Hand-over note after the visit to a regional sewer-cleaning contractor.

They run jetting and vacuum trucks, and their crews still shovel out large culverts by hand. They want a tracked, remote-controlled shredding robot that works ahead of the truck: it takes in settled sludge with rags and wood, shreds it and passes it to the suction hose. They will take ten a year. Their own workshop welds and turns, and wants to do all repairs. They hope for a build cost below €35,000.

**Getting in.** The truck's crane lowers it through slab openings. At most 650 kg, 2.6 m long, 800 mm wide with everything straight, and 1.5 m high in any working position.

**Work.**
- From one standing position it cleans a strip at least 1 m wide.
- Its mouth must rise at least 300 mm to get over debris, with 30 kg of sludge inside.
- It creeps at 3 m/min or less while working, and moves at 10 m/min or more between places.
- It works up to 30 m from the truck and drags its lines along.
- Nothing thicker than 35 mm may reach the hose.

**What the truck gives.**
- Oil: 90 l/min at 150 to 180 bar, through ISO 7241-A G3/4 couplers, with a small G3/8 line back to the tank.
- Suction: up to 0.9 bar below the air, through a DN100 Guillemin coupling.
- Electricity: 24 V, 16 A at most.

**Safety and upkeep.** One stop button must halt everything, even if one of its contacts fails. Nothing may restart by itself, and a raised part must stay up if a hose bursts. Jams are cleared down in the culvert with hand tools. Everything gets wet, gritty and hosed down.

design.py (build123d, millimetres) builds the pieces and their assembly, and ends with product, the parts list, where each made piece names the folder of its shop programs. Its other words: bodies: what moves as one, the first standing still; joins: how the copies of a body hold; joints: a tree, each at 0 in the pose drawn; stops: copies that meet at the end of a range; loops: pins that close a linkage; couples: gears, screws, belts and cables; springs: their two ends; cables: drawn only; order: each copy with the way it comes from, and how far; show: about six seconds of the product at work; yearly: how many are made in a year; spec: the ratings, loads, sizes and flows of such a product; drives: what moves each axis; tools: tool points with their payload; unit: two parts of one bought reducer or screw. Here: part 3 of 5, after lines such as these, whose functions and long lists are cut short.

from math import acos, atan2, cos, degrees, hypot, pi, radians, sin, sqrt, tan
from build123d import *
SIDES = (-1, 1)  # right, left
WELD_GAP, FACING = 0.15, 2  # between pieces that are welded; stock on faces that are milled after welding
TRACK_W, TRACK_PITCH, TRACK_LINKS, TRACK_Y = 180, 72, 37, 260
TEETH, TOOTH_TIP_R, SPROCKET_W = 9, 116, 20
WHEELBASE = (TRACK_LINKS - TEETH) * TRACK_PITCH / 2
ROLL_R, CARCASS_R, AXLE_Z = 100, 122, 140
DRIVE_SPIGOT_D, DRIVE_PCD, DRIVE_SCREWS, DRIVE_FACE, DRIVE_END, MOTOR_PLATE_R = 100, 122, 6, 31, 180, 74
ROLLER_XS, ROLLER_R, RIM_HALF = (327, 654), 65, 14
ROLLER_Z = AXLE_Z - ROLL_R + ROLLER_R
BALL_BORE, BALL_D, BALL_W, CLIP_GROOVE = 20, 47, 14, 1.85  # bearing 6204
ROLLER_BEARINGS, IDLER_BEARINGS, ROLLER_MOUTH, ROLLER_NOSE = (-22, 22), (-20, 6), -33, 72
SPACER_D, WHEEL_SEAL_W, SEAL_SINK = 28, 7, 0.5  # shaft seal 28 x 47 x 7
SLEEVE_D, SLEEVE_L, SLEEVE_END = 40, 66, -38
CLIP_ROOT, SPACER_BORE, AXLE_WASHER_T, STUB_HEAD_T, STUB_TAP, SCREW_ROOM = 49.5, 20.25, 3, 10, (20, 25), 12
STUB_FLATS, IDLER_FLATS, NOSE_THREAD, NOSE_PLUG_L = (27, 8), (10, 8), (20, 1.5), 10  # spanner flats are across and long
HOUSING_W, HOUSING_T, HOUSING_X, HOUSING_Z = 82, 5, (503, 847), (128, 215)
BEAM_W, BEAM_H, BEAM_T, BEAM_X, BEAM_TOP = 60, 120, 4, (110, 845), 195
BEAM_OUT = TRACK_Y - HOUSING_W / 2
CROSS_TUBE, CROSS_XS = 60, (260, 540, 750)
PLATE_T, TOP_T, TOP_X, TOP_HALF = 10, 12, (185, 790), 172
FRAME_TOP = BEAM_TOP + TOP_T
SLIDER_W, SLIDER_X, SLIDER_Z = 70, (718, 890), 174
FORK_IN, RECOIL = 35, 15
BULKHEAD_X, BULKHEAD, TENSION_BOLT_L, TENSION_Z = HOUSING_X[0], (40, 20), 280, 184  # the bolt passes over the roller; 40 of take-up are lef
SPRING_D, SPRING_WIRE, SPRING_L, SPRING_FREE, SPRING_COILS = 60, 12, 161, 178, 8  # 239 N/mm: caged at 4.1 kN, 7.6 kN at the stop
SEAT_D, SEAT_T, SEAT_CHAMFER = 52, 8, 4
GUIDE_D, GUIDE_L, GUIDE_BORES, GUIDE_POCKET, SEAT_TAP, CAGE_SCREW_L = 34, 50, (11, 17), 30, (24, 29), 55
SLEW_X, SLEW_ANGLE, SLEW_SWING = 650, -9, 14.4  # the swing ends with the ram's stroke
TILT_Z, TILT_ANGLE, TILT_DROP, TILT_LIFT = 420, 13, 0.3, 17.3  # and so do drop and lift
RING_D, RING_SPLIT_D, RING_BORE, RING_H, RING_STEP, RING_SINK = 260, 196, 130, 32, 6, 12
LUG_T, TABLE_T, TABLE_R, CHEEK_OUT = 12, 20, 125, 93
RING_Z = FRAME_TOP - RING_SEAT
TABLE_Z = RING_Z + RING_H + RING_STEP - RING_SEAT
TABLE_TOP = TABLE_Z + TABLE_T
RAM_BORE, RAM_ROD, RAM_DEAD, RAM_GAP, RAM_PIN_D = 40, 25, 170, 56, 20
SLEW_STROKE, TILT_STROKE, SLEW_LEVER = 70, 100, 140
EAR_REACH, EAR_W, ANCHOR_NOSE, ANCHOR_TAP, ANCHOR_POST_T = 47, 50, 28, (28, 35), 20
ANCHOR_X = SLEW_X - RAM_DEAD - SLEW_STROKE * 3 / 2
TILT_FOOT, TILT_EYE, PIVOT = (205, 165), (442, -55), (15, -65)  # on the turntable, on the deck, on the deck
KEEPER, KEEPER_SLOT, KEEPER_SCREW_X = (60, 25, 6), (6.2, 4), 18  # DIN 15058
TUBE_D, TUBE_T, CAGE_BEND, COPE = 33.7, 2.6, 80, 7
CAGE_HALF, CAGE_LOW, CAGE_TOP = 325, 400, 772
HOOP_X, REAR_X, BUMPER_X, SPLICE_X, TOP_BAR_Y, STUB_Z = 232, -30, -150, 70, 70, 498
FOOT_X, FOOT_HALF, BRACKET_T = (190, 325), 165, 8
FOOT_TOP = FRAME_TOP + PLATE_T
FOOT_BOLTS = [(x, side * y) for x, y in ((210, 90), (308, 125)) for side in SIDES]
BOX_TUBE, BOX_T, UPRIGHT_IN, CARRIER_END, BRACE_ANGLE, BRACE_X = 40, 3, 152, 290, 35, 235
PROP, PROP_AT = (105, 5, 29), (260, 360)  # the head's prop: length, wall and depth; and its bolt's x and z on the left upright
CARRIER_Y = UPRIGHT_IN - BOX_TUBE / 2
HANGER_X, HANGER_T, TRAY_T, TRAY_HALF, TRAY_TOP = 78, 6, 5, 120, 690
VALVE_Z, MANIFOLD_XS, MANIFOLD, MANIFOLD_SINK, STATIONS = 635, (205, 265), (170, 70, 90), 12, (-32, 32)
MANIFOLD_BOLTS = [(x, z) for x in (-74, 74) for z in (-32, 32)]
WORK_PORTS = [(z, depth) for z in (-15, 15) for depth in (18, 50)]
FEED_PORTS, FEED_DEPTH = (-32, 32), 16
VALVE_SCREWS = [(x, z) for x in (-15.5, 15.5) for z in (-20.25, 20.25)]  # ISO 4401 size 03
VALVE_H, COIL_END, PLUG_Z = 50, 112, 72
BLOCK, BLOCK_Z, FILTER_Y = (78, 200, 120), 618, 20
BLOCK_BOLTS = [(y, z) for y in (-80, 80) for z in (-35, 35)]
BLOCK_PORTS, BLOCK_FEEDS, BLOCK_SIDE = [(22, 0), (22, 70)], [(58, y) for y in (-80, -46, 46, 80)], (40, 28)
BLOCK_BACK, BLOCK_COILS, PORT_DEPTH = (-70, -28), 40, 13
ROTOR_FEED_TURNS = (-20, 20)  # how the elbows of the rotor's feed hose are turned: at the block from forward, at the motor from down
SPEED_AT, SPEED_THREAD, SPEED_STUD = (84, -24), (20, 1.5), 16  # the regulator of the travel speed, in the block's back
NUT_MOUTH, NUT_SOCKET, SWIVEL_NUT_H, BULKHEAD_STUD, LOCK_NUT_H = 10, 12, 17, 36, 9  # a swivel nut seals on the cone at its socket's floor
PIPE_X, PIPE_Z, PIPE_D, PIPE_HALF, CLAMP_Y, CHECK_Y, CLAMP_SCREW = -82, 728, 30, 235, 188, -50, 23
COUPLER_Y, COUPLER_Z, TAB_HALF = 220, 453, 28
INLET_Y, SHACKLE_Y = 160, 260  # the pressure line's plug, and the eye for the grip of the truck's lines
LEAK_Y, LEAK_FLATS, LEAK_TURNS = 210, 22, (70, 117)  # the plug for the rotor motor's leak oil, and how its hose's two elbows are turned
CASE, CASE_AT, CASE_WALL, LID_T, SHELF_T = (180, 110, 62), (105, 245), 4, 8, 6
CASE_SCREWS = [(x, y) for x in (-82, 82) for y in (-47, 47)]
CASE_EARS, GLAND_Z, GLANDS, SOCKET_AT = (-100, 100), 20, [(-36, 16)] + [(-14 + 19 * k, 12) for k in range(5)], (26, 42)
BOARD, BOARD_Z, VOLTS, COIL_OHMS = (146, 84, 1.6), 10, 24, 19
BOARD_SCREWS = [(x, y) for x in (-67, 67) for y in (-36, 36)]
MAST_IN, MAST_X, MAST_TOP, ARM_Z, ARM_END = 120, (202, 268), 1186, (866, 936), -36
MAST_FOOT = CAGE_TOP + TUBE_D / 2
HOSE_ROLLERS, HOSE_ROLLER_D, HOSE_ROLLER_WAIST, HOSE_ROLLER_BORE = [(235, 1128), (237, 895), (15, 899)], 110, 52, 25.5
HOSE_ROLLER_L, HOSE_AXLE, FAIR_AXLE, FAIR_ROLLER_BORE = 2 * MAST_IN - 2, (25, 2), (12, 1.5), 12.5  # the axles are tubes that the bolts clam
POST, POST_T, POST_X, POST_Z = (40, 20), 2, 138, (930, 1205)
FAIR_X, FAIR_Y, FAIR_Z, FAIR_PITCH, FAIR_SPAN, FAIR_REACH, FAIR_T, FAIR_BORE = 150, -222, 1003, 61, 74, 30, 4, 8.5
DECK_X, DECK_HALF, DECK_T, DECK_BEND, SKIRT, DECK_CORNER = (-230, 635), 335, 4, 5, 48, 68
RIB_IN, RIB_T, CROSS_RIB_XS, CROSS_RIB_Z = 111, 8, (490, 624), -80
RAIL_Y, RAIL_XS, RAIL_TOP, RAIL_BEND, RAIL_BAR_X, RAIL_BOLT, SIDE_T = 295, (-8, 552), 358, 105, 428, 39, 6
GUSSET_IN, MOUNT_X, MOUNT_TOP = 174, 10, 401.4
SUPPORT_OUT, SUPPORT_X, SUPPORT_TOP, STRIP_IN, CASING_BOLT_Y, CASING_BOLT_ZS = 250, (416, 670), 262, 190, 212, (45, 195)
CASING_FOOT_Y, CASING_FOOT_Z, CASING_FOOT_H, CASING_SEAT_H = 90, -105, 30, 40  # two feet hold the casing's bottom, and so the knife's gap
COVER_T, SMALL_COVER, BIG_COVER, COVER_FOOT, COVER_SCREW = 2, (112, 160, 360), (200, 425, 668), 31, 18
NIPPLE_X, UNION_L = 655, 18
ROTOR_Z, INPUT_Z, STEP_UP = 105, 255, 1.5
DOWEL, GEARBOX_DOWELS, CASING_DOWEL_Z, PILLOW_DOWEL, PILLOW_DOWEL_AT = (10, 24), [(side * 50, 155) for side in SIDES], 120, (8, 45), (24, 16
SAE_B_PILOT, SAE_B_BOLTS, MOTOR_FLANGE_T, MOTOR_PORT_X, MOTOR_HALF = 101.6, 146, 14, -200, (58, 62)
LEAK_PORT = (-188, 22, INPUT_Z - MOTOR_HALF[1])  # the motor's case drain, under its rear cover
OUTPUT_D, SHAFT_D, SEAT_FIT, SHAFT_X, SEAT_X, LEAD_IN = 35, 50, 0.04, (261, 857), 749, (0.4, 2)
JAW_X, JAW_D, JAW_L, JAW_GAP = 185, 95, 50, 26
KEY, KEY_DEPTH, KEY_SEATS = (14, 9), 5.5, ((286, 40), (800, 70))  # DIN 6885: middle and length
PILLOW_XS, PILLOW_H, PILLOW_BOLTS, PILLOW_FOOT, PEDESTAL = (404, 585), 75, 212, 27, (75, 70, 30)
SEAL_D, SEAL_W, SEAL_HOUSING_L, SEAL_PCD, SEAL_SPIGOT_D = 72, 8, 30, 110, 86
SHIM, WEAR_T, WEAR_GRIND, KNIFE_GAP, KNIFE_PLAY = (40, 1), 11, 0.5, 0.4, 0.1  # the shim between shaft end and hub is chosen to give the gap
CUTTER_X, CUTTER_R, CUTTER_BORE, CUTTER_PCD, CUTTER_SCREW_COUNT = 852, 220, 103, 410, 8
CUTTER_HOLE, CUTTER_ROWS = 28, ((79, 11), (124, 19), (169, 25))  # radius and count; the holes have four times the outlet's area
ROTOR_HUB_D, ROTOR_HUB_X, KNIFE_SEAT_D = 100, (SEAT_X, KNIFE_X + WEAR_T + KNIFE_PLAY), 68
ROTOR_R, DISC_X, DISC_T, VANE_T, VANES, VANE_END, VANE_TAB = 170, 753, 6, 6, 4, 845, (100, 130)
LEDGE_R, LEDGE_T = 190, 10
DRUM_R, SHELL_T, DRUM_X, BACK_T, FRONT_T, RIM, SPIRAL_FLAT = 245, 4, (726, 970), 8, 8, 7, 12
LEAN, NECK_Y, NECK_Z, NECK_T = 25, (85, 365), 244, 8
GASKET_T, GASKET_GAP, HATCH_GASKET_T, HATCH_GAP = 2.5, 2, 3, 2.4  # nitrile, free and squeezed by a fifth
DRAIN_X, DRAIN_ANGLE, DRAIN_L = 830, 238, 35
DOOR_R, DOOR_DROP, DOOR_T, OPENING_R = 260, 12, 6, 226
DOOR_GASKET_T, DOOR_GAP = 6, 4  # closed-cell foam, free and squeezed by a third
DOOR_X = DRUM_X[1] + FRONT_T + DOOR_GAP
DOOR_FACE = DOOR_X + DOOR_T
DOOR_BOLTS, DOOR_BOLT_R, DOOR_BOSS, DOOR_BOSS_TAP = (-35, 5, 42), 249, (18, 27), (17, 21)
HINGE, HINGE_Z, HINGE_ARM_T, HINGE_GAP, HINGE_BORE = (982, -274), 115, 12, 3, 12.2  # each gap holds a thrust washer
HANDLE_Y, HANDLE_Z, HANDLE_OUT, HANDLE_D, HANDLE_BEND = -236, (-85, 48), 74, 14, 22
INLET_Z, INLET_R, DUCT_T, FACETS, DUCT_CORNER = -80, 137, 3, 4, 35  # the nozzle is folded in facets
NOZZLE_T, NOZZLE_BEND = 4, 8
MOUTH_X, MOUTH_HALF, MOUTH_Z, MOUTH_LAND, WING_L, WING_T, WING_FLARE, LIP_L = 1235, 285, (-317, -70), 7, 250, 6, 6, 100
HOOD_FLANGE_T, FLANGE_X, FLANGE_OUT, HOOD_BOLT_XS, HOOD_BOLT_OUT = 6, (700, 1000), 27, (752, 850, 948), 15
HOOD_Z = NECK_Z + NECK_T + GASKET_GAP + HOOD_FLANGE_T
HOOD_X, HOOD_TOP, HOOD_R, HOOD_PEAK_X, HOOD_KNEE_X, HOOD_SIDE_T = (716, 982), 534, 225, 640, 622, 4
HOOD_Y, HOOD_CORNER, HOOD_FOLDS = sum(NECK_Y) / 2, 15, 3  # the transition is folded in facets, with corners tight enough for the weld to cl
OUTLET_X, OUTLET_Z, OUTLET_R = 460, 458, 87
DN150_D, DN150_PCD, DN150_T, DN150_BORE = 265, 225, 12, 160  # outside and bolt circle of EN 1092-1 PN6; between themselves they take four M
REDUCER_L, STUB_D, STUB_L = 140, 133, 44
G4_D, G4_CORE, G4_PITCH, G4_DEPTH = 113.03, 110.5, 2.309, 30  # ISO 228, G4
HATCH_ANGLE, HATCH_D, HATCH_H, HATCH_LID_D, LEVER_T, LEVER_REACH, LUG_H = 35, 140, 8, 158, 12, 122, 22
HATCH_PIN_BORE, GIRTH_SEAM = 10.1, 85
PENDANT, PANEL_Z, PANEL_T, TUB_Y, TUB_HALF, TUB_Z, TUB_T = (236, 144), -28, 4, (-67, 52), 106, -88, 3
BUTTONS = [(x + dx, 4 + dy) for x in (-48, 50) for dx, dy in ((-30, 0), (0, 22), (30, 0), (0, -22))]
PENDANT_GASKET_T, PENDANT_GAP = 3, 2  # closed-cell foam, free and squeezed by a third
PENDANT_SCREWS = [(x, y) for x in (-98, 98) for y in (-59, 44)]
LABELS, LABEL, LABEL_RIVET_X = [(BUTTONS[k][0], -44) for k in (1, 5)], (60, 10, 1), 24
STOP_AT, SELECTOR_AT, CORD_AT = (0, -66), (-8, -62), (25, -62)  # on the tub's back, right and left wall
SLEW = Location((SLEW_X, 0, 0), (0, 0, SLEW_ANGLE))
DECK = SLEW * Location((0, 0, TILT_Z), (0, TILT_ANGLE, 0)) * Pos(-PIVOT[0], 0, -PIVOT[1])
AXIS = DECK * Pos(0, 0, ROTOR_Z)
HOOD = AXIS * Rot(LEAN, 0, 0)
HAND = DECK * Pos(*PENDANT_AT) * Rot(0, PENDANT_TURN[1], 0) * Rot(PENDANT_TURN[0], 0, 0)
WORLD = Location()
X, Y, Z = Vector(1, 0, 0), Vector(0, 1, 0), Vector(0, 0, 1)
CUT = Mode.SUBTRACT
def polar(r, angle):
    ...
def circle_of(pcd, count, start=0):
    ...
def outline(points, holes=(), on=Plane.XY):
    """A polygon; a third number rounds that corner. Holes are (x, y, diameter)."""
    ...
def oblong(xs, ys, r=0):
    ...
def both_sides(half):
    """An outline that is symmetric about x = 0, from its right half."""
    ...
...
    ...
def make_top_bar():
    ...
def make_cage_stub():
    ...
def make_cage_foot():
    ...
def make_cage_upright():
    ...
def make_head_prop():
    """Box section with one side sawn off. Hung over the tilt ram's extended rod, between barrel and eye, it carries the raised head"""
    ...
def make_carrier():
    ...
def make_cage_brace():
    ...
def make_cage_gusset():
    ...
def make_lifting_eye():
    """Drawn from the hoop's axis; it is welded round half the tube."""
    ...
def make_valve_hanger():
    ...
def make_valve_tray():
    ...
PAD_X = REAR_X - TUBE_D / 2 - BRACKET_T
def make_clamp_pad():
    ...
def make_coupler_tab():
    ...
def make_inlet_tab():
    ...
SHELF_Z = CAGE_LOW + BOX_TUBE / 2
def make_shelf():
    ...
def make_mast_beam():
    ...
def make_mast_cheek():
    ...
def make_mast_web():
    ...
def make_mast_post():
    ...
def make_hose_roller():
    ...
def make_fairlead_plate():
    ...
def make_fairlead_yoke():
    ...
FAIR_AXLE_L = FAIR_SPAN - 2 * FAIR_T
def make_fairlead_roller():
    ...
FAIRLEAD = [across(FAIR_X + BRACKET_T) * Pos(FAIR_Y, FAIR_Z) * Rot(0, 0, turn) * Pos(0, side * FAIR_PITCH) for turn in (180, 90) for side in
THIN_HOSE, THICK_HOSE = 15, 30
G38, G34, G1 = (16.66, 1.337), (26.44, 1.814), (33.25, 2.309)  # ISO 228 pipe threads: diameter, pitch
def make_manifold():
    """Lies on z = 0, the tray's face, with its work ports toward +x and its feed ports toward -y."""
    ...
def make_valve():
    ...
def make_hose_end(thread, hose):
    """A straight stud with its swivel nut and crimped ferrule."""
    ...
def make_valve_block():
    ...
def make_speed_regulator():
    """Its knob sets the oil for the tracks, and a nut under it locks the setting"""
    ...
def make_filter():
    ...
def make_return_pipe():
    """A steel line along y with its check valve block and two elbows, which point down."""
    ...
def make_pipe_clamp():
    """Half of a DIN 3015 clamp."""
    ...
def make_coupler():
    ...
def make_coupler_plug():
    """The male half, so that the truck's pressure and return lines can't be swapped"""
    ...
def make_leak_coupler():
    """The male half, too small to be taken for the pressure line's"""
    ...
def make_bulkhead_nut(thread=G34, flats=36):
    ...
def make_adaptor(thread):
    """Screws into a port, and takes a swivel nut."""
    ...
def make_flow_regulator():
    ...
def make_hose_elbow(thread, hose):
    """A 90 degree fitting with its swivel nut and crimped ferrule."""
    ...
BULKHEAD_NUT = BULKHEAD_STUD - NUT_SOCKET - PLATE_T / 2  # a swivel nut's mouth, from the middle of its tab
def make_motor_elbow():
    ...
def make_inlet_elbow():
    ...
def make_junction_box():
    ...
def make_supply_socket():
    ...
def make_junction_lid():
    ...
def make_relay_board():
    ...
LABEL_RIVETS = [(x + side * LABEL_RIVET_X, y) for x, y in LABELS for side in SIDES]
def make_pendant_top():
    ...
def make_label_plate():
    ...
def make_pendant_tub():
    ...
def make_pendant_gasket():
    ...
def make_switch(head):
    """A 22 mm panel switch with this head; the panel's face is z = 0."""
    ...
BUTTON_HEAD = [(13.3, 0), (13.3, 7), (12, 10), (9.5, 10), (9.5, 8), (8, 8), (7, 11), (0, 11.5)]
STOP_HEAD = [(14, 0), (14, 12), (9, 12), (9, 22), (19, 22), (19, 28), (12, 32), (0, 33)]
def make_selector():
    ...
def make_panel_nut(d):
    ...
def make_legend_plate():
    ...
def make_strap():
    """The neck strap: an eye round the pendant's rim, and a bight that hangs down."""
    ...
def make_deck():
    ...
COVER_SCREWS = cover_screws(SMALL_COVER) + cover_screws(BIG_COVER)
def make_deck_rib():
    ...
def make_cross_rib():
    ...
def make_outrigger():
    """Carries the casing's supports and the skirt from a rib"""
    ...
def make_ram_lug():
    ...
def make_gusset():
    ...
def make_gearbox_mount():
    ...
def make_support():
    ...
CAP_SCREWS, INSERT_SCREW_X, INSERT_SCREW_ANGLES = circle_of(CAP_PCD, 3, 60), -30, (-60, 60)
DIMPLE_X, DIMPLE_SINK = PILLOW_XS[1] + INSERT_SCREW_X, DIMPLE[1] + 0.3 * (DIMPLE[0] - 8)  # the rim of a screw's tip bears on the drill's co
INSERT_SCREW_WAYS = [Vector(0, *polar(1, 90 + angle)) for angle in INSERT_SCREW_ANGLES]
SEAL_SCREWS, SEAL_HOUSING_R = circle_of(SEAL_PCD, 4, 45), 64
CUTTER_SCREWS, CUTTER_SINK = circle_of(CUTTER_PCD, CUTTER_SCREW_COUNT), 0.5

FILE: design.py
def cutter_blank(stock=0):
    holes = [(0, 0, CUTTER_BORE), *((x, y, CUTTER_HOLE) for r, count in CUTTER_ROWS for x, y in circle_of(2 * r, count))]
    with BuildPart() as part:
        extrude(disc(2 * CUTTER_R, holes, on=Plane.XY.offset(-stock)), WEAR_T + 2 * stock)
    return part.part


def make_cutter_ring():
    """All that is sucked in must pass its holes, whose edges the knife shears against."""
    with BuildPart() as part:
        add(cutter_blank())
        with Locations(*[(x, y, WEAR_T) for x, y in CUTTER_SCREWS]):
            CounterSinkHole(4.5, 8.96 + CUTTER_SINK, WEAR_T, 90)
    return part.part


LINER_X, LINER_R = (CUTTER_X - LEDGE_T, DOOR_X), OPENING_R - WELD_GAP


def make_liner():
    """Leads from the door to the cutter ring; its rim is the door's stop all round."""
    seam = degrees(WELD_GAP / LINER_R)
    with BuildPart() as part:
        extrude(sector(LINER_R - SHELL_T, LINER_R, seam, 360 - seam), LINER_X[1] - LINER_X[0])
    return part.part


def make_cutter_ledge(t=LEDGE_T):
    """Welded in the liner, then faced square to the shaft."""
    with BuildPart() as part:
        extrude(disc(2 * (LINER_R - SHELL_T - WELD_GAP), [(0, 0, 2 * LEDGE_R), *holes_at(CUTTER_SCREWS, 8)]), t)
    return part.part


# ======== Casing: drawn in y and z of the leaning neck

SPIRAL_GROWTH = (NECK_Y[1] - DRUM_R - SPIRAL_FLAT * cos(radians(LEAN))) / (1 + sin(radians(LEAN)))
TONGUE_ANGLE = 72
DOOR_CENTRE = polar(DOOR_DROP, 270 - LEAN)


def spiral(out):
    """The casing's line, out from the shell's outer face: from the tongue round the near side and the bottom, and up the far side."""
    r, low = DRUM_R + out, 270 - LEAN
    flat = Vector(polar(SPIRAL_FLAT, low + 90))
    centre = flat - Vector(polar(SPIRAL_GROWTH, low))
    CenterArc((0, 0), r, TONGUE_ANGLE, low - TONGUE_ANGLE)
    Line(polar(r, low), Vector(polar(r, low)) + flat)
    CenterArc(centre, r + SPIRAL_GROWTH, low, 360 - low)
    Line((NECK_Y[1] + out, centre.Y), (NECK_Y[1] + out, NECK_Z))
    return Vector(polar(r, TONGUE_ANGLE)), Vector(NECK_Y[1] + out, NECK_Z)


def make_casing_shell():
    lip = Vector(polar(9.7, TONGUE_ANGLE - 90))
    with BuildPart() as part:
        with BuildSketch(Plane.YZ.offset(DRUM_X[0])):
            with BuildLine():
                (a, b), (c, d) = spiral(0), spiral(-SHELL_T)
                Polyline(a, a + lip, c + lip, c)
                Line(b, d)
            make_face()
        extrude(amount=DRUM_X[1] - DRUM_X[0])
        rod(12, (DRAIN_X, *polar(DRUM_R - 10, DRAIN_ANGLE - LEAN)), (DRAIN_X, *polar(DRUM_R + 5, DRAIN_ANGLE - LEAN)), CUT)
    return part.part


def casing_plate():
    with BuildSketch() as sketch:
        with BuildLine():
            a, b = spiral(RIM)
            Polyline(a, (a.X, NECK_Z), b)
        make_face()
        add(outline(oblong((NECK_Y[0] - FLANGE_OUT - 2, NECK_Y[1]), (NECK_Z, NECK_Z + 20))), mode=CUT)
    return sketch.sketch


SEAL_PILOT = SEAL_SPIGOT_D + 0.05


def make_back_plate(pilot=SEAL_PILOT):
    """The seal housing's pilot is bored after welding."""
    with BuildPart() as part:
        extrude(casing_plate(), BACK_T)
        for x, y, d in [(0, 0, pilot), *holes_at(SEAL_SCREWS, 8)]:
            rod(d, (x, y, 0), (x, y, BACK_T), CUT)
    return part.part


DOOR_HOLES = [(x, y - DOOR_DROP) for x, y in (polar(DOOR_BOLT_R, a) for a in DOOR_BOLTS)]


def make_front_plate():
    with BuildPart() as part:
        extrude(casing_plate(), FRONT_T)
        extrude(disc(2 * DOOR_R, centre=DOOR_CENTRE), FRONT_T)
        rod(2 * OPENING_R, (0, 0, 0), (0, 0, FRONT_T), CUT)
        for p in (spot(Rot(0, 0, -LEAN), x, y, 0) for x, y in DOOR_HOLES):
            rod(DOOR_BOSS[0] + 2 * WELD_GAP, p, p + Z * FRONT_T, CUT)
    return part.part


def make_door_boss():
    """A blind nut in the front plate; its face, z = 0, is the door's stop"""
    r, length = DOOR_BOSS[0] / 2, DOOR_BOSS[1]
    with BuildPart() as part:
        lathe([(0, -length), (r, -length), (r, -0.5), (r - 0.5, 0), (0, 0)])
        blind_thread((0, 0, 0), Z, 10, *DOOR_BOSS_TAP)
    return part.part


def make_tongue():
    with BuildPart() as part:
        extrude(outline(oblong(DRUM_X, (NECK_Z - 22, NECK_Z))), SHELL_T)
    return part.part


HOOD_BOLTS = [(x, y) for y in (NECK_Y[0] - HOOD_BOLT_OUT, NECK_Y[1] + HOOD_BOLT_OUT) for x in HOOD_BOLT_XS]


def make_neck_frame(t, hole):
    """The neck's flange, the hood's flange or the gasket between them."""
    with BuildPart() as part:
        extrude(outline(oblong(FLANGE_X, (NECK_Y[0] - FLANGE_OUT, NECK_Y[1] + FLANGE_OUT), 5), holes_at(HOOD_BOLTS, hole)), t)
        block(DRUM_X, (NECK_Y[0] + SHELL_T, NECK_Y[1] - SHELL_T), (0, t), 4, CUT)
    return part.part


BAR_L, BAR_T, BAR_Z = DRUM_X[0] - BACK_T - SUPPORT_X[1] - BRACKET_T, 25, (10, 230)


def make_casing_bar():
    with BuildPart() as part:
        block((0, BAR_L), (-BAR_T / 2, BAR_T / 2), BAR_Z)
        for z in CASING_BOLT_ZS:
            rod(12, (0, 0, z), (BAR_L, 0, z), CUT)
        rod(DOWEL[0], (0, 0, CASING_DOWEL_Z), (BAR_L, 0, CASING_DOWEL_Z), CUT)
    return part.part


def make_casing_foot():
    """Faced in one plane with the casing's bars"""
    with BuildPart() as part:
        block((0, BAR_L), (-BAR_T / 2, BAR_T / 2), (-CASING_FOOT_H / 2, CASING_FOOT_H / 2))
        rod(12, (0, 0, 0), (BAR_L, 0, 0), CUT)
    return part.part


def make_drain_socket():
    with BuildPart() as part:
        lathe([(6, 0), (13, 0), (13, DRAIN_L - 1), (12, DRAIN_L), (6, DRAIN_L)])
    return part.part


def make_drain_plug():
    with BuildPart() as part:  # DIN 908, M12
        lathe([*shank(12, 12), (6, 0), (11, 0), (11, 4), (10, 5), (0, 5)])
        key_socket(6, 5, 6)
    return part.part


# ======== Door and nozzle: drawn from the rotor's axis

HINGE_LUG_Z = (HINGE_Z - HINGE_ARM_T / 2 - HINGE_GAP - PLATE_T, HINGE_Z + HINGE_ARM_T / 2 + HINGE_GAP)


def make_hinge_lug(z):
    (x, y), root, notch = HINGE, -sqrt(DRUM_R ** 2 - z ** 2), DRUM_X[1]
    with BuildPart() as part:
        points = [(908, root), (notch, root), (notch, y + 23), (x + 23, y + 23, 18), (x + 23, y - 23, 20), (x - 20, y - 23, 15), (908, root - 12)]
        extrude(outline(points, [(x, y, HINGE_BORE)]), PLATE_T)
    return part.part


def make_hinge_arm():
    x, y = HINGE
    with BuildPart() as part:
        points = [(DOOR_FACE, -165), (DOOR_FACE + 14, -165), (1056, -218, 60), (1056, y - 23, 42), (x - 21, y - 23, 18), (x - 21, y + 22, 15), (DOOR_FACE, y + 22)]
        extrude(outline(points, [(x, y, HINGE_BORE)]), HINGE_ARM_T)
    return part.part


def make_door():
    holes = [(0, INLET_Z, 2 * (INLET_R - 6)), *holes_at(DOOR_HOLES, 13)]
    with BuildPart() as part:
        extrude(disc(2 * DOOR_R, holes, (0, -DOOR_DROP)), DOOR_T)
    return part.part


def make_door_gasket():
    with BuildPart() as part:
        extrude(disc(2 * DOOR_R - 8, [(0, 0, 2 * OPENING_R + 2), *holes_at(DOOR_HOLES, DOOR_BOSS[0] + 0.5)], (0, -DOOR_DROP)), DOOR_GASKET_T)
    return part.part


HANDLE_PATH = [(0, 0, HANDLE_Z[0]), (HANDLE_OUT, 0, HANDLE_Z[0]), (HANDLE_OUT, 0, HANDLE_Z[1]), (0, 0, HANDLE_Z[1])]


def make_door_handle():
    with BuildPart() as part:
        bent(HANDLE_PATH, HANDLE_BEND, HANDLE_D)
    return part.part

def make_nozzle_half(side):
    x, inset = MOUTH_X - SIDE_T, MOUTH_LAND + DUCT_CORNER
    low, high = (Vector(x, side * (MOUTH_HALF - inset), z) for z in (MOUTH_Z[0] + inset, MOUTH_Z[1] - inset))
    facets = [(90 - side * (90 - 90 * k / FACETS), high if k >= 0 else low) for k in range(-FACETS, FACETS + 1)]
    with BuildPart() as part:
        duct_half(Vector(DOOR_FACE, 0, INLET_Z), INLET_R, facets, (low, X), (Vector(0, 0, 0), Y * -side), DUCT_CORNER, NOZZLE_T, NOZZLE_BEND)
    return part.part


def make_mouth_frame():
    inset = MOUTH_LAND + NOZZLE_T + 3
    with BuildPart() as part:
        extrude(outline(oblong((-MOUTH_HALF, MOUTH_HALF), MOUTH_Z, 3)), SIDE_T)
        block((inset - MOUTH_HALF, MOUTH_HALF - inset), (MOUTH_Z[0] + inset, MOUTH_Z[1] - inset), (0, SIDE_T), 25, CUT)
    return part.part


def make_wing():
    low, high = MOUTH_Z
    with BuildPart() as part:
        extrude(outline([(0, low), (WING_L, low + WING_L * tan(radians(TILT_ANGLE)), 18), (WING_L - 8, low + 135, 110), (125, high, 150), (0, high)]), WING_T)
    return part.part


def make_nozzle_lip():
    root = MOUTH_HALF - WING_T - WELD_GAP
    edge = root + LIP_L * cos(radians(TILT_ANGLE)) * tan(radians(WING_FLARE))
    with BuildPart() as part:  # it ties the wings together
        extrude(outline([(0, -root), (LIP_L, -edge), (LIP_L, edge), (0, root)]), BRACKET_T)
    return part.part


# ======== Hood, hatch and outlet

def make_hood_side():
    with BuildPart() as part:
        extrude(outline([(HOOD_X[0], HOOD_Z), (HOOD_X[1], HOOD_Z), (HOOD_X[1], HOOD_TOP, HOOD_R), (HOOD_PEAK_X, HOOD_TOP), (HOOD_KNEE_X, OUTLET_Z)]), HOOD_SIDE_T)
    return part.part


def make_hood_wrapper():
    x, t, half = HOOD_X[1], DUCT_T, (NECK_Y[1] - NECK_Y[0]) / 2 - HOOD_SIDE_T
    hatch = Plane(Pos(x - HOOD_R, 0, HOOD_TOP - HOOD_R) * Rot(0, 90 - HATCH_ANGLE, 0))
    r = HATCH_D / 2 + WELD_GAP
    with BuildPart() as part:
        section = [(x, HOOD_Z), (x, HOOD_TOP, HOOD_R), (HOOD_PEAK_X - 0.5, HOOD_TOP), (HOOD_PEAK_X - 0.5, HOOD_TOP - t), (x - t, HOOD_TOP - t, HOOD_R - t), (x - t, HOOD_Z)]
        extrude(outline(section, on=Plane.XZ), half, both=True)
        for out in (HOOD_R - 25, HOOD_R + 5):  # the hatch's hole, square to the rolled sheet
            with BuildSketch(hatch.offset(out)):
                Ellipse(r * out / sqrt((HOOD_R - t) ** 2 - r ** 2), r)
        loft(mode=CUT)
    return part.part


def make_hood_duct(up):
    """The upper (1) or lower (-1) half of the transition from the hood to the outlet."""
    half, knee = (NECK_Y[1] - NECK_Y[0]) / 2, Vector(HOOD_KNEE_X, 0, OUTLET_Z)
    end = Vector(HOOD_PEAK_X, 0, HOOD_TOP) if up > 0 else Vector(HOOD_X[0], 0, HOOD_Z) + (Vector(HOOD_X[0], 0, HOOD_Z) - knee).normalized() * 1.45
    edge = (end - knee).normalized()
    height = edge.Z * (OUTLET_X - HOOD_KNEE_X) / edge.X * up  # where the side plate's edge would meet the flange
    first = degrees(atan2(height, half) + acos(OUTLET_R / hypot(height, half)))
    angles = [first + (90 - first) * k / HOOD_FOLDS for k in range(HOOD_FOLDS + 1)]
    corner = lambda side: end - edge * HOOD_CORNER + Y * (side * (half - HOOD_CORNER))
    facets = [(up * a, corner(1)) for a in angles] + [(up * (180 - a), corner(-1)) for a in angles[-2::-1]]
    with BuildPart() as part:
        duct_half(Vector(OUTLET_X, 0, OUTLET_Z), OUTLET_R, facets, (knee, Y.cross(edge) * up), (knee, Z * -up), HOOD_CORNER)
    return part.part


OUTLET_BOLTS = circle_of(DN150_PCD, 4, 50)


def make_outlet_flange(t=DN150_T):
    """Either flange of the outlet, or the gasket between them."""
    with BuildPart() as part:
        extrude(disc(DN150_D, [(0, 0, DN150_BORE), *holes_at(OUTLET_BOLTS, 13.5)]), t)
    return part.part


def make_reducer():
    with BuildPart() as part:  # EN 10253-2, 168.3 x 133
        big, small, wall = 84.15, STUB_D / 2, 4
        lathe([(big, 0), (big, 30, 60), (small, REDUCER_L - 30, 60), (small, REDUCER_L), (small - wall, REDUCER_L), (small - wall, REDUCER_L - 30, 64), (big - wall, 30, 56), (big - wall, 0)])
        with Locations((0, 0, GIRTH_SEAM)):
            Torus(big - (big - small) * (GIRTH_SEAM - 30) / (REDUCER_L - 60) - 1, 2.8)
    return part.part


def make_outlet_stub():
    r = STUB_D / 2
    with BuildPart() as part:
        lathe([(G4_CORE / 2, 0), (r - 2, 0), (r, 2), (r, STUB_L - 1), (r - 1, STUB_L), (G4_D / 2, STUB_L), (G4_D / 2, STUB_L - G4_DEPTH), (G4_CORE / 2, STUB_L - G4_DEPTH)])
    return part.part


def make_hose_coupling():
    with BuildPart() as part:  # Guillemin DN100 with its locking ring, EN 14420-8
        lathe([(50, -22), (G4_D / 2, -22), (G4_D / 2, 0), (69, 0), (69, 22), (78, 24), (78, 32), (74, 33), (74, 38), (80, 39), (80, 46), (64, 47), (64, 72), (60, 72), (60, 69), (54, 69), (54, 72), (50, 72)])
        for k in range(8):
            extrude(sector(66, 78, 45 * k + 20, 45 * k + 26, Plane.XY.offset(2)), 24)
        for a in (-45, 135):
            extrude(sector(63, 76, a, a + 80, Plane.XY.offset(46)), 26)
            extrude(sector(70, 78, a, a + 80, Plane.XY.offset(70)), 26)
            extrude(sector(65, 82, a, a + 80, Plane.XY.offset(90)), 8)
            for rib in (a, a + 37, a + 75):
                extrude(sector(72, 82, rib, rib + 5, Plane.XY.offset(50)), 42)
    return part.part


HATCH_SINK, HATCH_WALL, HATCH_BORE = 20, 4, 120
LID_Z = HATCH_H + HATCH_GAP
LEVER_Z = LID_Z + SIDE_T + LUG_H
FORK_Z = LEVER_Z + 3


def make_hatch_neck():
    with BuildPart() as part:
        extrude(disc(HATCH_D, [(0, 0, HATCH_D - 2 * HATCH_WALL)]), HATCH_SINK + HATCH_H)
    return part.part


def make_hatch_disc(t, bore=0):
    """The hatch's lid, or its gasket."""
    with BuildPart() as part:
        extrude(disc(HATCH_LID_D, [(0, 0, bore)] if bore else []), t)
    return part.part


def make_hatch_lug():
    with BuildPart() as part:
        extrude(outline(both_sides([(16, 0), (15, LUG_H + 14, 13)]), [(0, LUG_H, HATCH_PIN_BORE)]), SIDE_T)
    return part.part


def make_hatch_lever():
    x, end = LEVER_REACH, 18 - LEVER_REACH
    with BuildPart() as part:
        points = [(x + 13, LUG_H - 13, 12), (x + 13, LEVER_Z + 8, 15), (0, LEVER_Z + 26, 60), (end, FORK_Z + PLATE_T + 2), (end, FORK_Z - 10), (0, LEVER_Z - 15, 60), (x - 15, LEVER_Z - 12, 6), (x - 13, LUG_H - 13, 12)]
        extrude(outline(points, [(x, LUG_H, HATCH_PIN_BORE), (0, LEVER_Z, 10.5), (55, LEVER_Z + 4, 10)]), LEVER_T)
    return part.part


def make_lever_fork():
    """Its slot is flared to catch the swing bolt."""
    prong = [(18, 18), (-18, 18, 2), (-18, 13), (-6, 5.5), (5.5, 5.5, 5)]
    with BuildPart() as part:
        extrude(outline([*prong, *((p[0], -p[1], *p[2:]) for p in reversed(prong))]), PLATE_T)
    return part.part


def make_swing_bolt():
    with BuildPart() as part:  # DIN 444, M10 x 55
        rod(20, (0, -LEVER_T / 2, 0), (0, LEVER_T / 2, 0))
        rod(9.9, (0, 0, 0), (0, 0, 14))
        rod(10, (0, 0, 14), (0, 0, 55))
        rod(10.1, (0, -LEVER_T, 0), (0, LEVER_T, 0), CUT)
    return part.part


def make_handwheel():
    with BuildPart() as part:
        lathe([(5, 0), (13, 0), (13, 11), (20, 16), (45, 16, 4), (45, 27, 5), (34, 27, 3), (30, 22), (5, 22)])
    return part.part


# ======== Places

DOWN = Rot(180, 0, 0)
TRACKS = [Pos(0, side * TRACK_Y, 0) for side in SIDES]
DRIVES = [wheel(side, 0, AXLE_Z) for side in SIDES]
HUBS = [place * Rot(0, 0, 90 + 90 * side) for place, side in zip(DRIVES, SIDES)]
IDLERS = [wheel(side, WHEELBASE, AXLE_Z) for side in SIDES]
ROLLERS = [wheel(side, x, ROLLER_Z) for side in SIDES for x in ROLLER_XS]
BALL_PLACES = [place * Pos(0, 0, z) for places, zs in ((ROLLERS, ROLLER_BEARINGS), (IDLERS, IDLER_BEARINGS)) for place in places for z in zs]
IDLER_ENDS = [place * turn for place in IDLERS for turn in (WORLD, DOWN)]
WHEEL_SEALS = [*(place * Pos(0, 0, ROLLER_MOUTH + SEAL_SINK) for place in ROLLERS), *(place * Pos(0, 0, IDLER_SEAL_Z) for place in IDLER_ENDS)]
SPRING_X = SLIDER_X[1] - SPRING_L
TENSIONERS = [place * at((SPRING_X, 0, SLIDER_Z), X) for place in TRACKS]
PIVOTS = [DECK * at((PIVOT[0], side * BUSH_Y, PIVOT[1]), Y * side) for side in SIDES]
TILT_PIN, KEEPER_PLACE = SLEW * at((0, 0, TILT_Z), Y, -X), SLEW * at((0, CHEEK_OUT - LUG_T, TILT_Z + KEEPER_Z), -Y, X)
REGULATORS = [ram_place(ram, 0) * at((RAM_PORT_X, 0, z), X) for ram in (SLEW_RAM, TILT_RAM) for z in RAM_PORTS]
TILT_RAM_PINS = [at(end - TILT_RAM[2] * side * (RAM_GAP / 2 + LUG_T), TILT_RAM[2] * -side) for end, side in zip(TILT_RAM, SIDES)]
MAST_AXLES = [at((x, 0, z), Y * side, X) for (x, z), side in zip(HOSE_ROLLERS, (-1, 1, 1))]
MANIFOLDS = [at((x, side * TRAY_HALF, VALVE_Z), Y * side, X * -side) for side, x in zip(SIDES, MANIFOLD_XS)]
VALVES = [place * Pos(x, 0, MANIFOLD[1]) for place in MANIFOLDS for x in STATIONS]
VALVE_BLOCK = Pos(HANGER_X - BLOCK[0], 0, BLOCK_Z)
WORK = [place * at((MANIFOLD[0] / 2, y, z), X, -Y) for place in MANIFOLDS for y, z in WORK_PORTS]
FEEDS = [place * at((x, -MANIFOLD[2] / 2, FEED_DEPTH), -Y) for place in MANIFOLDS for x in FEED_PORTS]
BLOCK_OUTLETS = [VALVE_BLOCK * at((x, y, -BLOCK[2] / 2), -Z) for x, y in BLOCK_FEEDS]
THICK_PORTS = [*(VALVE_BLOCK * at((x, y, -BLOCK[2] / 2), -Z, way) for (x, y), way in zip(BLOCK_PORTS, (polar(1, ROTOR_FEED_TURNS[0]), (-1, -0.5, 0)))),
               DECK * at((MOTOR_PORT_X, MOTOR_HALF[0], INPUT_Z), Y, -Z) * Rot(0, 0, ROTOR_FEED_TURNS[1]), VALVE_BLOCK * at((0, *BLOCK_BACK), -X, -Y),
               DECK * Pos(MOTOR_PORT_X, 0, INPUT_Z + MOTOR_HALF[1]), VALVE_BLOCK * at((BLOCK_SIDE[0], BLOCK[1] / 2, -BLOCK_SIDE[1]), Y, -X)]
*THICK_ELBOWS, MOTOR_ELBOW, INLET_ELBOW = (place * Pos(0, 0, NUT_MOUTH) for place in THICK_PORTS)
THIN_ELBOWS = [place * Pos(0, 0, NUT_MOUTH) for place in WORK[:2]]
RETURN_TAB, INLET_TAB = at((REAR_X, -COUPLER_Y, COUPLER_Z), X, -Y), at((REAR_X, INLET_Y, BLOCK_Z - BLOCK_SIDE[1]), -X, Y)
SWIVEL = RETURN_TAB * at((0, 0, -BULKHEAD_NUT), -Z, -X)
LEAK_OUTLET, LEAK_TAB = DECK * at(LEAK_PORT, -Z, polar(1, LEAK_TURNS[0])), INLET_TAB * Pos(LEAK_Y - INLET_Y, 0)
LEAK_ELBOWS = [LEAK_OUTLET * Pos(0, 0, NUT_MOUTH), LEAK_TAB * at((0, 0, -BULKHEAD_NUT), -Z, polar(1, LEAK_TURNS[1]))]
CLAMPS = [at((PIPE_X, side * CLAMP_Y, PIPE_Z), way, Y) for way in (X, -X) for side in SIDES]
JUNCTION = Pos(*CASE_AT, SHELF_Z + SHELF_T)
CASE_PORTS = [JUNCTION * at((x, -CASE[1] / 2, GLAND_Z), -Y) for x, _ in GLANDS]
SOCKET = JUNCTION * at((-CASE[0] / 2, *SOCKET_AT), -X)
PENDANT_GLAND = HAND * at((-TUB_HALF, *CORD_AT), -X)
PENDANT_SWITCHES = [HAND * at((STOP_AT[0], TUB_Y[1], STOP_AT[1]), Y), HAND * at((TUB_HALF, *SELECTOR_AT), X, Y)]
VANE_PLACES = [AXIS * Rot(45 + 360 * k / VANES, 0, 0) for k in range(VANES)]
SHAFT = AXIS * at((0, 0, 0), X, Z)
INSERT_SCREWS = [AXIS * at(X * (x + INSERT_SCREW_X) + way * (SHAFT_D / 2 + 10 - sink), way) for x, sink in zip(PILLOW_XS, (0, DIMPLE_SINK)) for way in INSERT_SCREW_WAYS]
ROTOR_HUB, CUTTER = SHAFT * Pos(0, 0, ROTOR_HUB_X[0]), AXIS * across(CUTTER_X)
CROWN = AXIS * Pos(NIPPLE_X, 0, BIG_COVER[0])
UNION = CROWN * Pos(0, 0, -COVER_T - 0.1) * DOWN
SEAL_HOUSING = HOOD * across(DRUM_X[0] - BACK_T - GASKET_GAP - SEAL_HOUSING_L)
CASING_SEAT = DECK * across(SUPPORT_X[1] + BRACKET_T - PLATE_T) * Pos(0, CASING_FOOT_Z)
DRAIN = AXIS * at((DRAIN_X, *polar(DRUM_R, DRAIN_ANGLE)), (0, *polar(1, DRAIN_ANGLE)))
OUTLET = HOOD * across(OUTLET_X) * Pos(HOOD_Y, OUTLET_Z)
SPOUT = OUTLET * Pos(0, 0, -2 * DN150_T - GASKET_GAP) * DOWN
SQUEEZED = Pos(0, 0, (GASKET_GAP - GASKET_T) / 2)
HATCH_PINS = [(LEVER_REACH, LUG_H), (-LEVER_REACH, LUG_H), (0, LEVER_Z)]
LUG_IN = LEVER_T / 2 + 0.5
KEY_Z, OUTPUT_KEY_Z = SHAFT_D / 2 - KEY_DEPTH, OUTPUT_D / 2 - 5
JAW_END = JAW_X + 2 * JAW_L + JAW_GAP


if __name__ == "__main__":
    track, sprocket, drive_hub, drive_case = make_track(), make_sprocket(), make_drive_hub(), make_drive_case()
    hex_m8x16, hex_m8x90, hex_m16x55 = make_hex_bolt(8, 16), make_hex_bolt(8, 90), make_hex_bolt(16, 55)
    hex_m10x20, hex_m10x25, hex_m10x40 = (make_hex_bolt(10, length) for length in (20, 25, 40))
    hex_m12x25, hex_m12x35, hex_m12x40, hex_m12x55 = (make_hex_bolt(12, length) for length in (25, 35, 40, 55))
    nut_m8, nut_m10, nut_m12, nut_m16, nut_m20 = (make_nut(d) for d in HEX)
    washer_m8, washer_m10, washer_m12, washer_m16 = (make_ring(*size) for size in WASHER.values())
    inner_ring, outer_ring = make_ring(BALL_BORE, 28.6, BALL_W), make_ring(28.7, BALL_D, BALL_W)

    def copies(piece, places):
        return [place * piece for place in places]

    assembly = Compound(children=[
        # Undercarriage
        *copies(make_beam(), [Pos(0, side * (BEAM_OUT - BEAM_W / 2), BEAM_Z) for side in SIDES]),  # Beam
        *copies(make_cross_tube(), [Location((x, 0, BEAM_TOP - CROSS_TUBE / 2), (0, 0, 90)) for x in CROSS_XS]),  # Cross tube
        Pos(0, 0, BEAM_TOP) * make_top_plate(),  # Top plate-1
        *copies(make_motor_plate(), [wall * Pos(0, AXLE_Z) for wall in side_walls(BEAM_OUT, PLATE_T)]),  # Motor plate
        *copies(make_axle_sleeve(), [place * Pos(0, 0, SLEEVE_END - SLEEVE_L) for place in ROLLERS]),  # Axle sleeve
        *copies(make_tensioner_housing(-1), TRACKS),  # Tensioner housing
        *copies(make_tensioner_housing(1), TRACKS),  # Housing half
        *copies(make_housing_floor(), [place * Pos(0, 0, FLOOR_TOP - HOUSING_T) for place in TRACKS]),  # Housing floor
        *copies(make_housing_bulkhead(), [place * across(BULKHEAD_X) * Pos(0, TENSION_Z) for place in TRACKS]),  # Housing bulkhead
        *copies(make_track_slide(), [place * Location((0, LUG_T / 2, 0), (90, 0, 0)) for place in TRACKS]),  # Track slide
        Pos(ANCHOR_X, SLEW_LEVER, FRAME_TOP) * make_anchor_block(),  # Anchor block-1
        across(ANCHOR_X - EAR_REACH) * Pos(SLEW_LEVER, TABLE_TOP) * make_anchor_post(),  # Anchor post-1
        *copies(make_ram_ear(), [place * Pos(0, 0, TABLE_TOP + RAM_GAP) for place in (Pos(ANCHOR_X, SLEW_LEVER), SLEW * Pos(0, SLEW_LEVER) * Rot(0, 0, 90))]),  # Ram ear
        *copies(track, [place * Pos(0, 0, AXLE_Z) for place in TRACKS]),  # Track
        *copies(drive_case, DRIVES),  # Drive case
        *copies(drive_hub, HUBS),  # Drive hub
        *copies(sprocket, HUBS),  # Sprocket
        *copies(make_cap_screw(10, 25), [place * Pos(x, y, -DRIVE_FACE - PLATE_T) * DOWN for place in DRIVES for x, y in circle_of(DRIVE_PCD, DRIVE_SCREWS)]),  # Drive screw
        *copies(make_sunk_screw(8, 20), [place * Pos(x, y, SPROCKET_W / 2) for place in HUBS for x, y in SPROCKET_SCREWS]),  # Sprocket screw
        *copies(make_stub_axle(), ROLLERS),  # Stub axle
        *copies(make_track_roller(), ROLLERS),  # Track roller
        *copies(inner_ring, BALL_PLACES),  # Bearing inner
        *copies(outer_ring, BALL_PLACES),  # Bearing outer
        *copies(make_spacer(ROLLER_SPACER), [place * Pos(0, 0, ROLLER_BEARINGS[0] + BALL_W) for place in ROLLERS]),  # Roller spacer
        *copies(make_axle_washer(), [place * Pos(0, 0, ROLLER_BEARINGS[1] + BALL_W) for place in ROLLERS]),  # Axle washer
        *copies(make_cap_screw(10, 20), [place * Pos(0, 0, ROLLER_BEARINGS[1] + BALL_W + AXLE_WASHER_T) for place in ROLLERS]),  # Axle screw
        *copies(make_circlip(), [place * Pos(0, 0, 0.05 - CLIP_GROOVE) for place in BALL_PLACES[::2]]),  # Circlip
        *copies(make_spacer(SLEEVE_SPACER), [place * Pos(0, 0, SLEEVE_END) for place in ROLLERS]),  # Sleeve spacer
        *copies(make_ring(SPACER_D - 1, BALL_D + 0.2, WHEEL_SEAL_W), WHEEL_SEALS),  # Wheel seal
        *copies(make_socket_plug(NOSE_THREAD[0], NOSE_PLUG_L), [place * Pos(0, 0, ROLLER_NOSE) for place in ROLLERS]),  # Nose plug
        *copies(make_idler(), IDLERS),  # Idler
        *copies(make_idler_axle(), IDLERS),  # Idler axle
        *copies(make_spacer(IDLER_SPACER), [place * Pos(0, 0, -IDLER_BEARINGS[1]) for place in IDLERS]),  # Idler spacer
        *copies(make_spacer(FORK_SPACER), [place * Pos(0, 0, -IDLER_BEARINGS[0]) for place in IDLER_ENDS]),  # Fork spacer
        *copies(washer_m16, [place * Pos(0, 0, FORK_OUT) for place in IDLER_ENDS]),  # Idler washer
        *copies(nut_m16, [place * Pos(0, 0, FORK_OUT + 3) for place in IDLER_ENDS]),  # Idler nut
        *copies(make_fork_slider(), [place * Pos(SLIDER_X[0], 0, SLIDER_Z) * Rot(90, 0, 0) for place in TRACKS]),  # Fork slider
        *copies(make_fork_bridge(), [place * across(SLIDER_X[1]) for place in TRACKS]),  # Fork bridge
        *copies(make_fork_cheek(), [place * Pos(WHEELBASE, 0, AXLE_Z) * wall for place in TRACKS for wall in side_walls(FORK_IN, PLATE_T)]),  # Fork cheek
        *copies(make_recoil_spring(), TENSIONERS),  # Recoil spring
        *copies(make_spring_seat(), [place * Pos(0, 0, -SEAT_T) for place in TENSIONERS]),  # Spring seat
        *copies(make_spring_guide(), [place * Pos(0, 0, GUIDE_Z) for place in TENSIONERS]),  # Spring guide
        *copies(make_cap_screw(10, CAGE_SCREW_L), [place * Pos(0, 0, GUIDE_Z + GUIDE_L - GUIDE_POCKET) for place in TENSIONERS]),  # Spring screw
        *copies(make_hex_bolt(20, TENSION_BOLT_L), [place * at((SPRING_X - SEAT_T - TENSION_BOLT_L, 0, TENSION_Z), X) * DOWN for place in TRACKS]),  # Tension bolt
        *copies(make_nut(20, locking=False), [place * at((BULKHEAD_X, 0, TENSION_Z), X) * DOWN for place in TRACKS]),  # Tension nut
        # Slew and tilt
        Pos(SLEW_X, 0, RING_Z) * make_ring_outer(),  # Slewing ring outer-1
        SLEW * Pos(0, 0, RING_Z) * make_ring_inner(),  # Slewing ring inner-1
        *copies(make_cap_screw(10, 30), [Pos(x, y, RING_Z + RING_H - RING_SINK) for x, y in RING_BOLTS]),  # Ring screw
        SLEW * Pos(0, 0, TABLE_Z) * make_turntable(),  # Turntable-1
        *copies(make_cap_screw(12, 35), [SLEW * Pos(x, y, TABLE_TOP) for x, y in TABLE_BOLTS]),  # Table screw
        *copies(make_table_cheek(), [SLEW * wall for wall in side_walls(CHEEK_OUT - LUG_T, LUG_T)]),  # Table cheek
        *copies(make_table_nose(), [SLEW * wall for wall in side_walls(RAM_GAP / 2, LUG_T)]),  # Table nose
        ram_place(SLEW_RAM, 0) * make_ram_barrel(SLEW_STROKE),  # Slew barrel-1
        ram_place(SLEW_RAM, 1) * make_ram_rod(SLEW_STROKE),  # Slew rod-1
        ram_place(TILT_RAM, 0) * make_ram_barrel(TILT_STROKE),  # Tilt barrel-1
        ram_place(TILT_RAM, 1) * make_ram_rod(TILT_STROKE),  # Tilt rod-1
        *copies(make_flow_regulator(), REGULATORS),  # Flow regulator
        *copies(make_shoulder_screw(70), [Pos(end.X, end.Y, TABLE_TOP + 70) for end in SLEW_RAM[:2]]),  # Slew ram pin
        *copies(make_shoulder_screw(RAM_GAP + 2 * LUG_T), TILT_RAM_PINS),  # Tilt ram pin
        *copies(nut_m16, [place * Pos(0, 0, -RAM_GAP - 2 * LUG_T) * DOWN for place in TILT_RAM_PINS]),  # Ram pin nut
        TILT_PIN * make_tilt_pin(),  # Tilt pin-1
        KEEPER_PLACE * make_pin_keeper(),  # Pin keeper-1
        *copies(hex_m8x16, [KEEPER_PLACE * Pos(x, 0, KEEPER[2]) for x, _ in KEEPER_SCREWS]),  # Keeper screw
        *copies(make_grease_nipple(), [*(TILT_PIN * turn * Pos(0, 0, PIN_HALF) for turn in (DOWN, WORLD)), CROWN]),  # Grease nipple
        *copies(make_tilt_bush(), PIVOTS),  # Tilt bush
        *copies(make_tilt_boss(), PIVOTS),  # Tilt boss
        # Cage and mast
        Pos(0, 0, FRAME_TOP) * make_cage_foot(),  # Cage foot-1
        *copies(hex_m12x25, [Pos(x, y, FOOT_TOP + 2.5) for x, y in FOOT_BOLTS]),  # Cage bolt
        *copies(washer_m12, [Pos(x, y, FOOT_TOP) for x, y in FOOT_BOLTS]),  # Cage washer
        *copies(make_cage_upright(), side_walls(UPRIGHT_IN, BRACKET_T)),  # Cage upright
        Pos(PROP_AT[0], UPRIGHT_IN + BRACKET_T + BOX_TUBE / 2, PROP_AT[1] - PROP[0] / 2) * make_head_prop(),  # Head prop-1
        at((PROP_AT[0], UPRIGHT_IN + BRACKET_T + PROP[1], PROP_AT[1]), Y) * hex_m10x20,  # Prop bolt-1
        *copies(make_cage_brace(), [at((BRACE_X, side * CARRIER_Y, FOOT_TOP), Y, aim(Rot(0, BRACE_ANGLE, 0), -1, 0, 0)) for side in SIDES]),  # Cage brace
        *copies(make_carrier(), [Location((BUMPER_X, side * CARRIER_Y, CAGE_LOW), (90, 0, 0)) for side in SIDES]),  # Carrier
        Pos(0, 0, CAGE_LOW) * make_bumper(),  # Bumper-1
        WORLD * make_front_hoop(),  # Front hoop-1
        across(REAR_X) * Pos(0, CAGE_LOW) * make_rear_hoop(),  # Rear hoop-1
        *copies(make_top_bar(), [Location((REAR_X, side * TOP_BAR_Y, CAGE_TOP), (90, 0, 0)) for side in SIDES]),  # Top bar
        *copies(make_cage_stub(), [Location((HOOP_X, side * CAGE_HALF, STUB_Z), (0, 0, -90 * side)) for side in SIDES]),  # Cage stub
        *copies(make_cage_gusset(), [Location((HOOP_X - TUBE_D / 2, side * (TOP_BAR_Y + TUBE_D / 2), CAGE_TOP + side * SIDE_T / 2), (90 + 90 * side, 0, 0)) for side in SIDES]),  # Cage gusset
        *copies(make_lifting_eye(), [wall * Pos(HOOP_X, CAGE_TOP) for wall in side_walls(MAST_IN + 20, PLATE_T)]),  # Lifting eye
        across(HANGER_X) * make_valve_hanger(),  # Valve hanger-1

        Pos(0, 0, TRAY_TOP) * make_valve_tray(),  # Valve tray-1
        *copies(make_clamp_pad(), [across(PAD_X) * Pos(side * CLAMP_Y, PIPE_Z) for side in SIDES]),  # Clamp pad
        RETURN_TAB * Pos(0, 0, -PLATE_T / 2) * make_coupler_tab(),  # Coupler tab-1
        INLET_TAB * Pos(0, 0, -PLATE_T / 2) * make_inlet_tab(),  # Inlet tab-1
        Pos(0, 0, SHELF_Z) * make_shelf(),  # Shelf-1
        Location((HOOP_X, 0, MAST_FOOT + BOX_TUBE / 2), (0, 0, 90)) * make_mast_beam(),  # Mast beam-1
        *copies(make_mast_cheek(), side_walls(MAST_IN, BRACKET_T)),  # Mast cheek
        *copies(make_mast_web(), side_walls(MAST_IN, BRACKET_T)),  # Mast web
        *copies(make_mast_post(), [Pos(POST_X, side * (MAST_IN + BRACKET_T + POST[1] / 2), POST_Z[0]) for side in SIDES]),  # Mast post
        *copies(make_hose_roller(), MAST_AXLES),  # Hose roller
        *copies(make_axle_tube(HOSE_AXLE, 2 * MAST_IN), MAST_AXLES),  # Roller axle
        *copies(make_cap_screw(20, 280), [place * Pos(0, 0, MAST_IN + BRACKET_T) for place in MAST_AXLES]),  # Roller bolt
        *copies(nut_m20, [place * DOWN * Pos(0, 0, MAST_IN + BRACKET_T) for place in MAST_AXLES]),  # Roller nut
        across(FAIR_X) * Pos(FAIR_Y, FAIR_Z) * make_fairlead_plate(),  # Fairlead plate-1
        *copies(make_fairlead_yoke(), FAIRLEAD),  # Fairlead yoke
        *copies(make_fairlead_roller(), [place * at((0, 0, FAIR_REACH), X) for place in FAIRLEAD]),  # Fairlead roller
        *copies(make_axle_tube(FAIR_AXLE, FAIR_AXLE_L), [place * at((0, 0, FAIR_REACH), X) for place in FAIRLEAD]),  # Fairlead axle
        *copies(hex_m8x90, [place * at((FAIR_SPAN / 2, 0, FAIR_REACH), X) for place in FAIRLEAD]),  # Fairlead bolt
        *copies(nut_m8, [place * at((-FAIR_SPAN / 2, 0, FAIR_REACH), -X) for place in FAIRLEAD]),  # Fairlead nut
        # Valves and lines
        *copies(make_manifold(), MANIFOLDS),  # Manifold
        *copies(make_cap_screw(8, 70), [place * Pos(x, y, MANIFOLD[1] - MANIFOLD_SINK) for place in MANIFOLDS for x, y in MANIFOLD_BOLTS]),  # Manifold screw
        *copies(make_weld_nut(), [*(place * Pos(x, y, -TRAY_T) * DOWN for place in MANIFOLDS for x, y in MANIFOLD_BOLTS), *(DECK * Pos(x, y, -DECK_T) * DOWN for x, y in COVER_SCREWS)]),  # Weld nut
        *copies(make_valve(), VALVES),  # Solenoid valve
        *copies(make_cap_screw(5, 50), [place * Pos(x, y, VALVE_H - 8) for place in VALVES for x, y in VALVE_SCREWS]),  # Valve screw
        VALVE_BLOCK * make_valve_block(),  # Valve block-1
        *copies(hex_m10x25, [at((HANGER_X + HANGER_T, y, BLOCK_Z + z), X) for y, z in BLOCK_BOLTS]),  # Block bolt
        VALVE_BLOCK * at((0, FILTER_Y, 0), -X) * make_filter(),  # Pressure filter-1
        VALVE_BLOCK * at((0, *SPEED_AT), -X) * make_speed_regulator(),  # Speed regulator-1
        *copies(make_hose_end(G38, THIN_HOSE), WORK[2:] + FEEDS + BLOCK_OUTLETS),  # Hose end
        *copies(make_adaptor(G38), [*WORK[:2], LEAK_OUTLET]),  # Small adaptor
        *copies(make_hose_elbow(G38, THIN_HOSE), THIN_ELBOWS + LEAK_ELBOWS),  # Small elbow
        *copies(make_adaptor(G34), THICK_PORTS),  # Large adaptor
        *copies(make_hose_elbow(G34, THICK_HOSE), THICK_ELBOWS),  # Large elbow
        SWIVEL * make_hose_elbow(G34, THICK_HOSE),  # Swivel elbow-1
        INLET_ELBOW * make_inlet_elbow(),  # Inlet elbow-1
        RETURN_TAB * Pos(0, 0, PLATE_T / 2) * make_coupler(),  # Quick coupler-1
        INLET_TAB * Pos(0, 0, PLATE_T / 2) * make_coupler_plug(),  # Coupler plug-1
        *copies(make_bulkhead_nut(), [place * DOWN * Pos(0, 0, PLATE_T / 2) for place in (RETURN_TAB, INLET_TAB)]),  # Bulkhead nut
        LEAK_TAB * Pos(0, 0, PLATE_T / 2) * make_leak_coupler(),  # Leak coupler-1
        LEAK_TAB * DOWN * Pos(0, 0, PLATE_T / 2) * make_bulkhead_nut(G38, LEAK_FLATS),  # Leak nut-1
        Pos(PIPE_X, 0, PIPE_Z) * make_return_pipe(),  # Return pipe-1
        *copies(make_pipe_clamp(), CLAMPS),  # Pipe clamp
        *copies(make_cap_screw(6, 65), [place * Pos(0, side * CLAMP_SCREW, PAD_X - PIPE_X) for place in CLAMPS[2:] for side in SIDES]),  # Clamp screw
        MOTOR_ELBOW * make_motor_elbow(),  # Motor elbow-1
        # Electrics
        JUNCTION * make_junction_box(),  # Junction box-1
        JUNCTION * Pos(0, 0, CASE[2]) * make_junction_lid(),  # Junction lid-1
        *copies(make_cap_screw(4, 16), [JUNCTION * Pos(x, y, CASE[2] + LID_T) for x, y in CASE_SCREWS]),  # Lid screw
        *copies(make_cap_screw(6, 12), [JUNCTION * Pos(x, 0, 5) for x in CASE_EARS]),  # Box screw
        JUNCTION * Pos(0, 0, BOARD_Z) * make_relay_board(),  # Relay board-1
        *copies(make_cap_screw(3, 6), [JUNCTION * Pos(x, y, BOARD_Z + BOARD[2]) for x, y in BOARD_SCREWS]),  # Board screw
        SOCKET * make_supply_socket(),  # Supply socket-1
        *copies(make_gland(16), [CASE_PORTS[0], PENDANT_GLAND]),  # Large gland
        *copies(make_gland(12), CASE_PORTS[1:]),  # Small gland
        HAND * make_pendant_top(),  # Pendant top-1
        HAND * make_pendant_tub(),  # Pendant tub-1
        HAND * Pos(0, 0, PANEL_Z - PANEL_T - PENDANT_GASKET_T) * make_pendant_gasket(),  # Pendant gasket-1
        *copies(make_tapping_screw(), [HAND * Pos(x, y, PANEL_Z) for x, y in PENDANT_SCREWS]),  # Pendant screw
        *copies(make_legend_plate(), [HAND * Pos(x, y, PANEL_Z) for x, y in BUTTONS]),  # Legend plate
        *copies(make_label_plate(), [HAND * Pos(x, y, PANEL_Z) for x, y in LABELS]),  # Label plate
        *copies(make_rivet(3, PANEL_T + LABEL[2]), [HAND * Pos(x, y, PANEL_Z + LABEL[2]) for x, y in LABEL_RIVETS]),  # Label rivet
        *copies(make_switch(BUTTON_HEAD), [*(HAND * Pos(x, y, PANEL_Z + 1) for x, y in BUTTONS)]),  # Push button
        PENDANT_SWITCHES[0] * make_switch(STOP_HEAD),  # Stop button-1
        PENDANT_SWITCHES[1] * make_selector(),  # Rotor switch-1
        *copies(make_panel_nut(22), [*(HAND * Pos(x, y, PANEL_Z - PANEL_T) * DOWN for x, y in BUTTONS), *(place * Pos(0, 0, -TUB_T) * DOWN for place in PENDANT_SWITCHES)]),  # Switch nut
        PENDANT_GLAND * Pos(0, 0, -TUB_T) * DOWN * make_panel_nut(16),  # Gland nut-1
        HAND * make_strap(),  # Strap-1
        # Deck
        DECK * make_deck(),  # Deck-1
        *copies(make_deck_rib(), [DECK * wall for wall in side_walls(RIB_IN, RIB_T)]),  # Deck rib
        *copies(make_cross_rib(), [DECK * across(x) for x in CROSS_RIB_XS]),  # Cross rib
        *copies(make_outrigger(), [DECK * at((x + RIB_T * (side < 0), 0, 0), X * side, Y * side) for side in SIDES for x in CROSS_RIB_XS]),  # Outrigger
        *copies(make_ram_lug(), [DECK * wall for wall in side_walls(RAM_GAP / 2, LUG_T)]),  # Ram lug
        *copies(make_gusset(), [DECK * wall for wall in side_walls(GUSSET_IN, SIDE_T)]),  # Gusset
        DECK * across(MOUNT_X) * make_gearbox_mount(),  # Gearbox mount-1
        *copies(make_support(), [DECK * wall for wall in side_walls(SUPPORT_OUT - SIDE_T, SIDE_T)]),  # Support
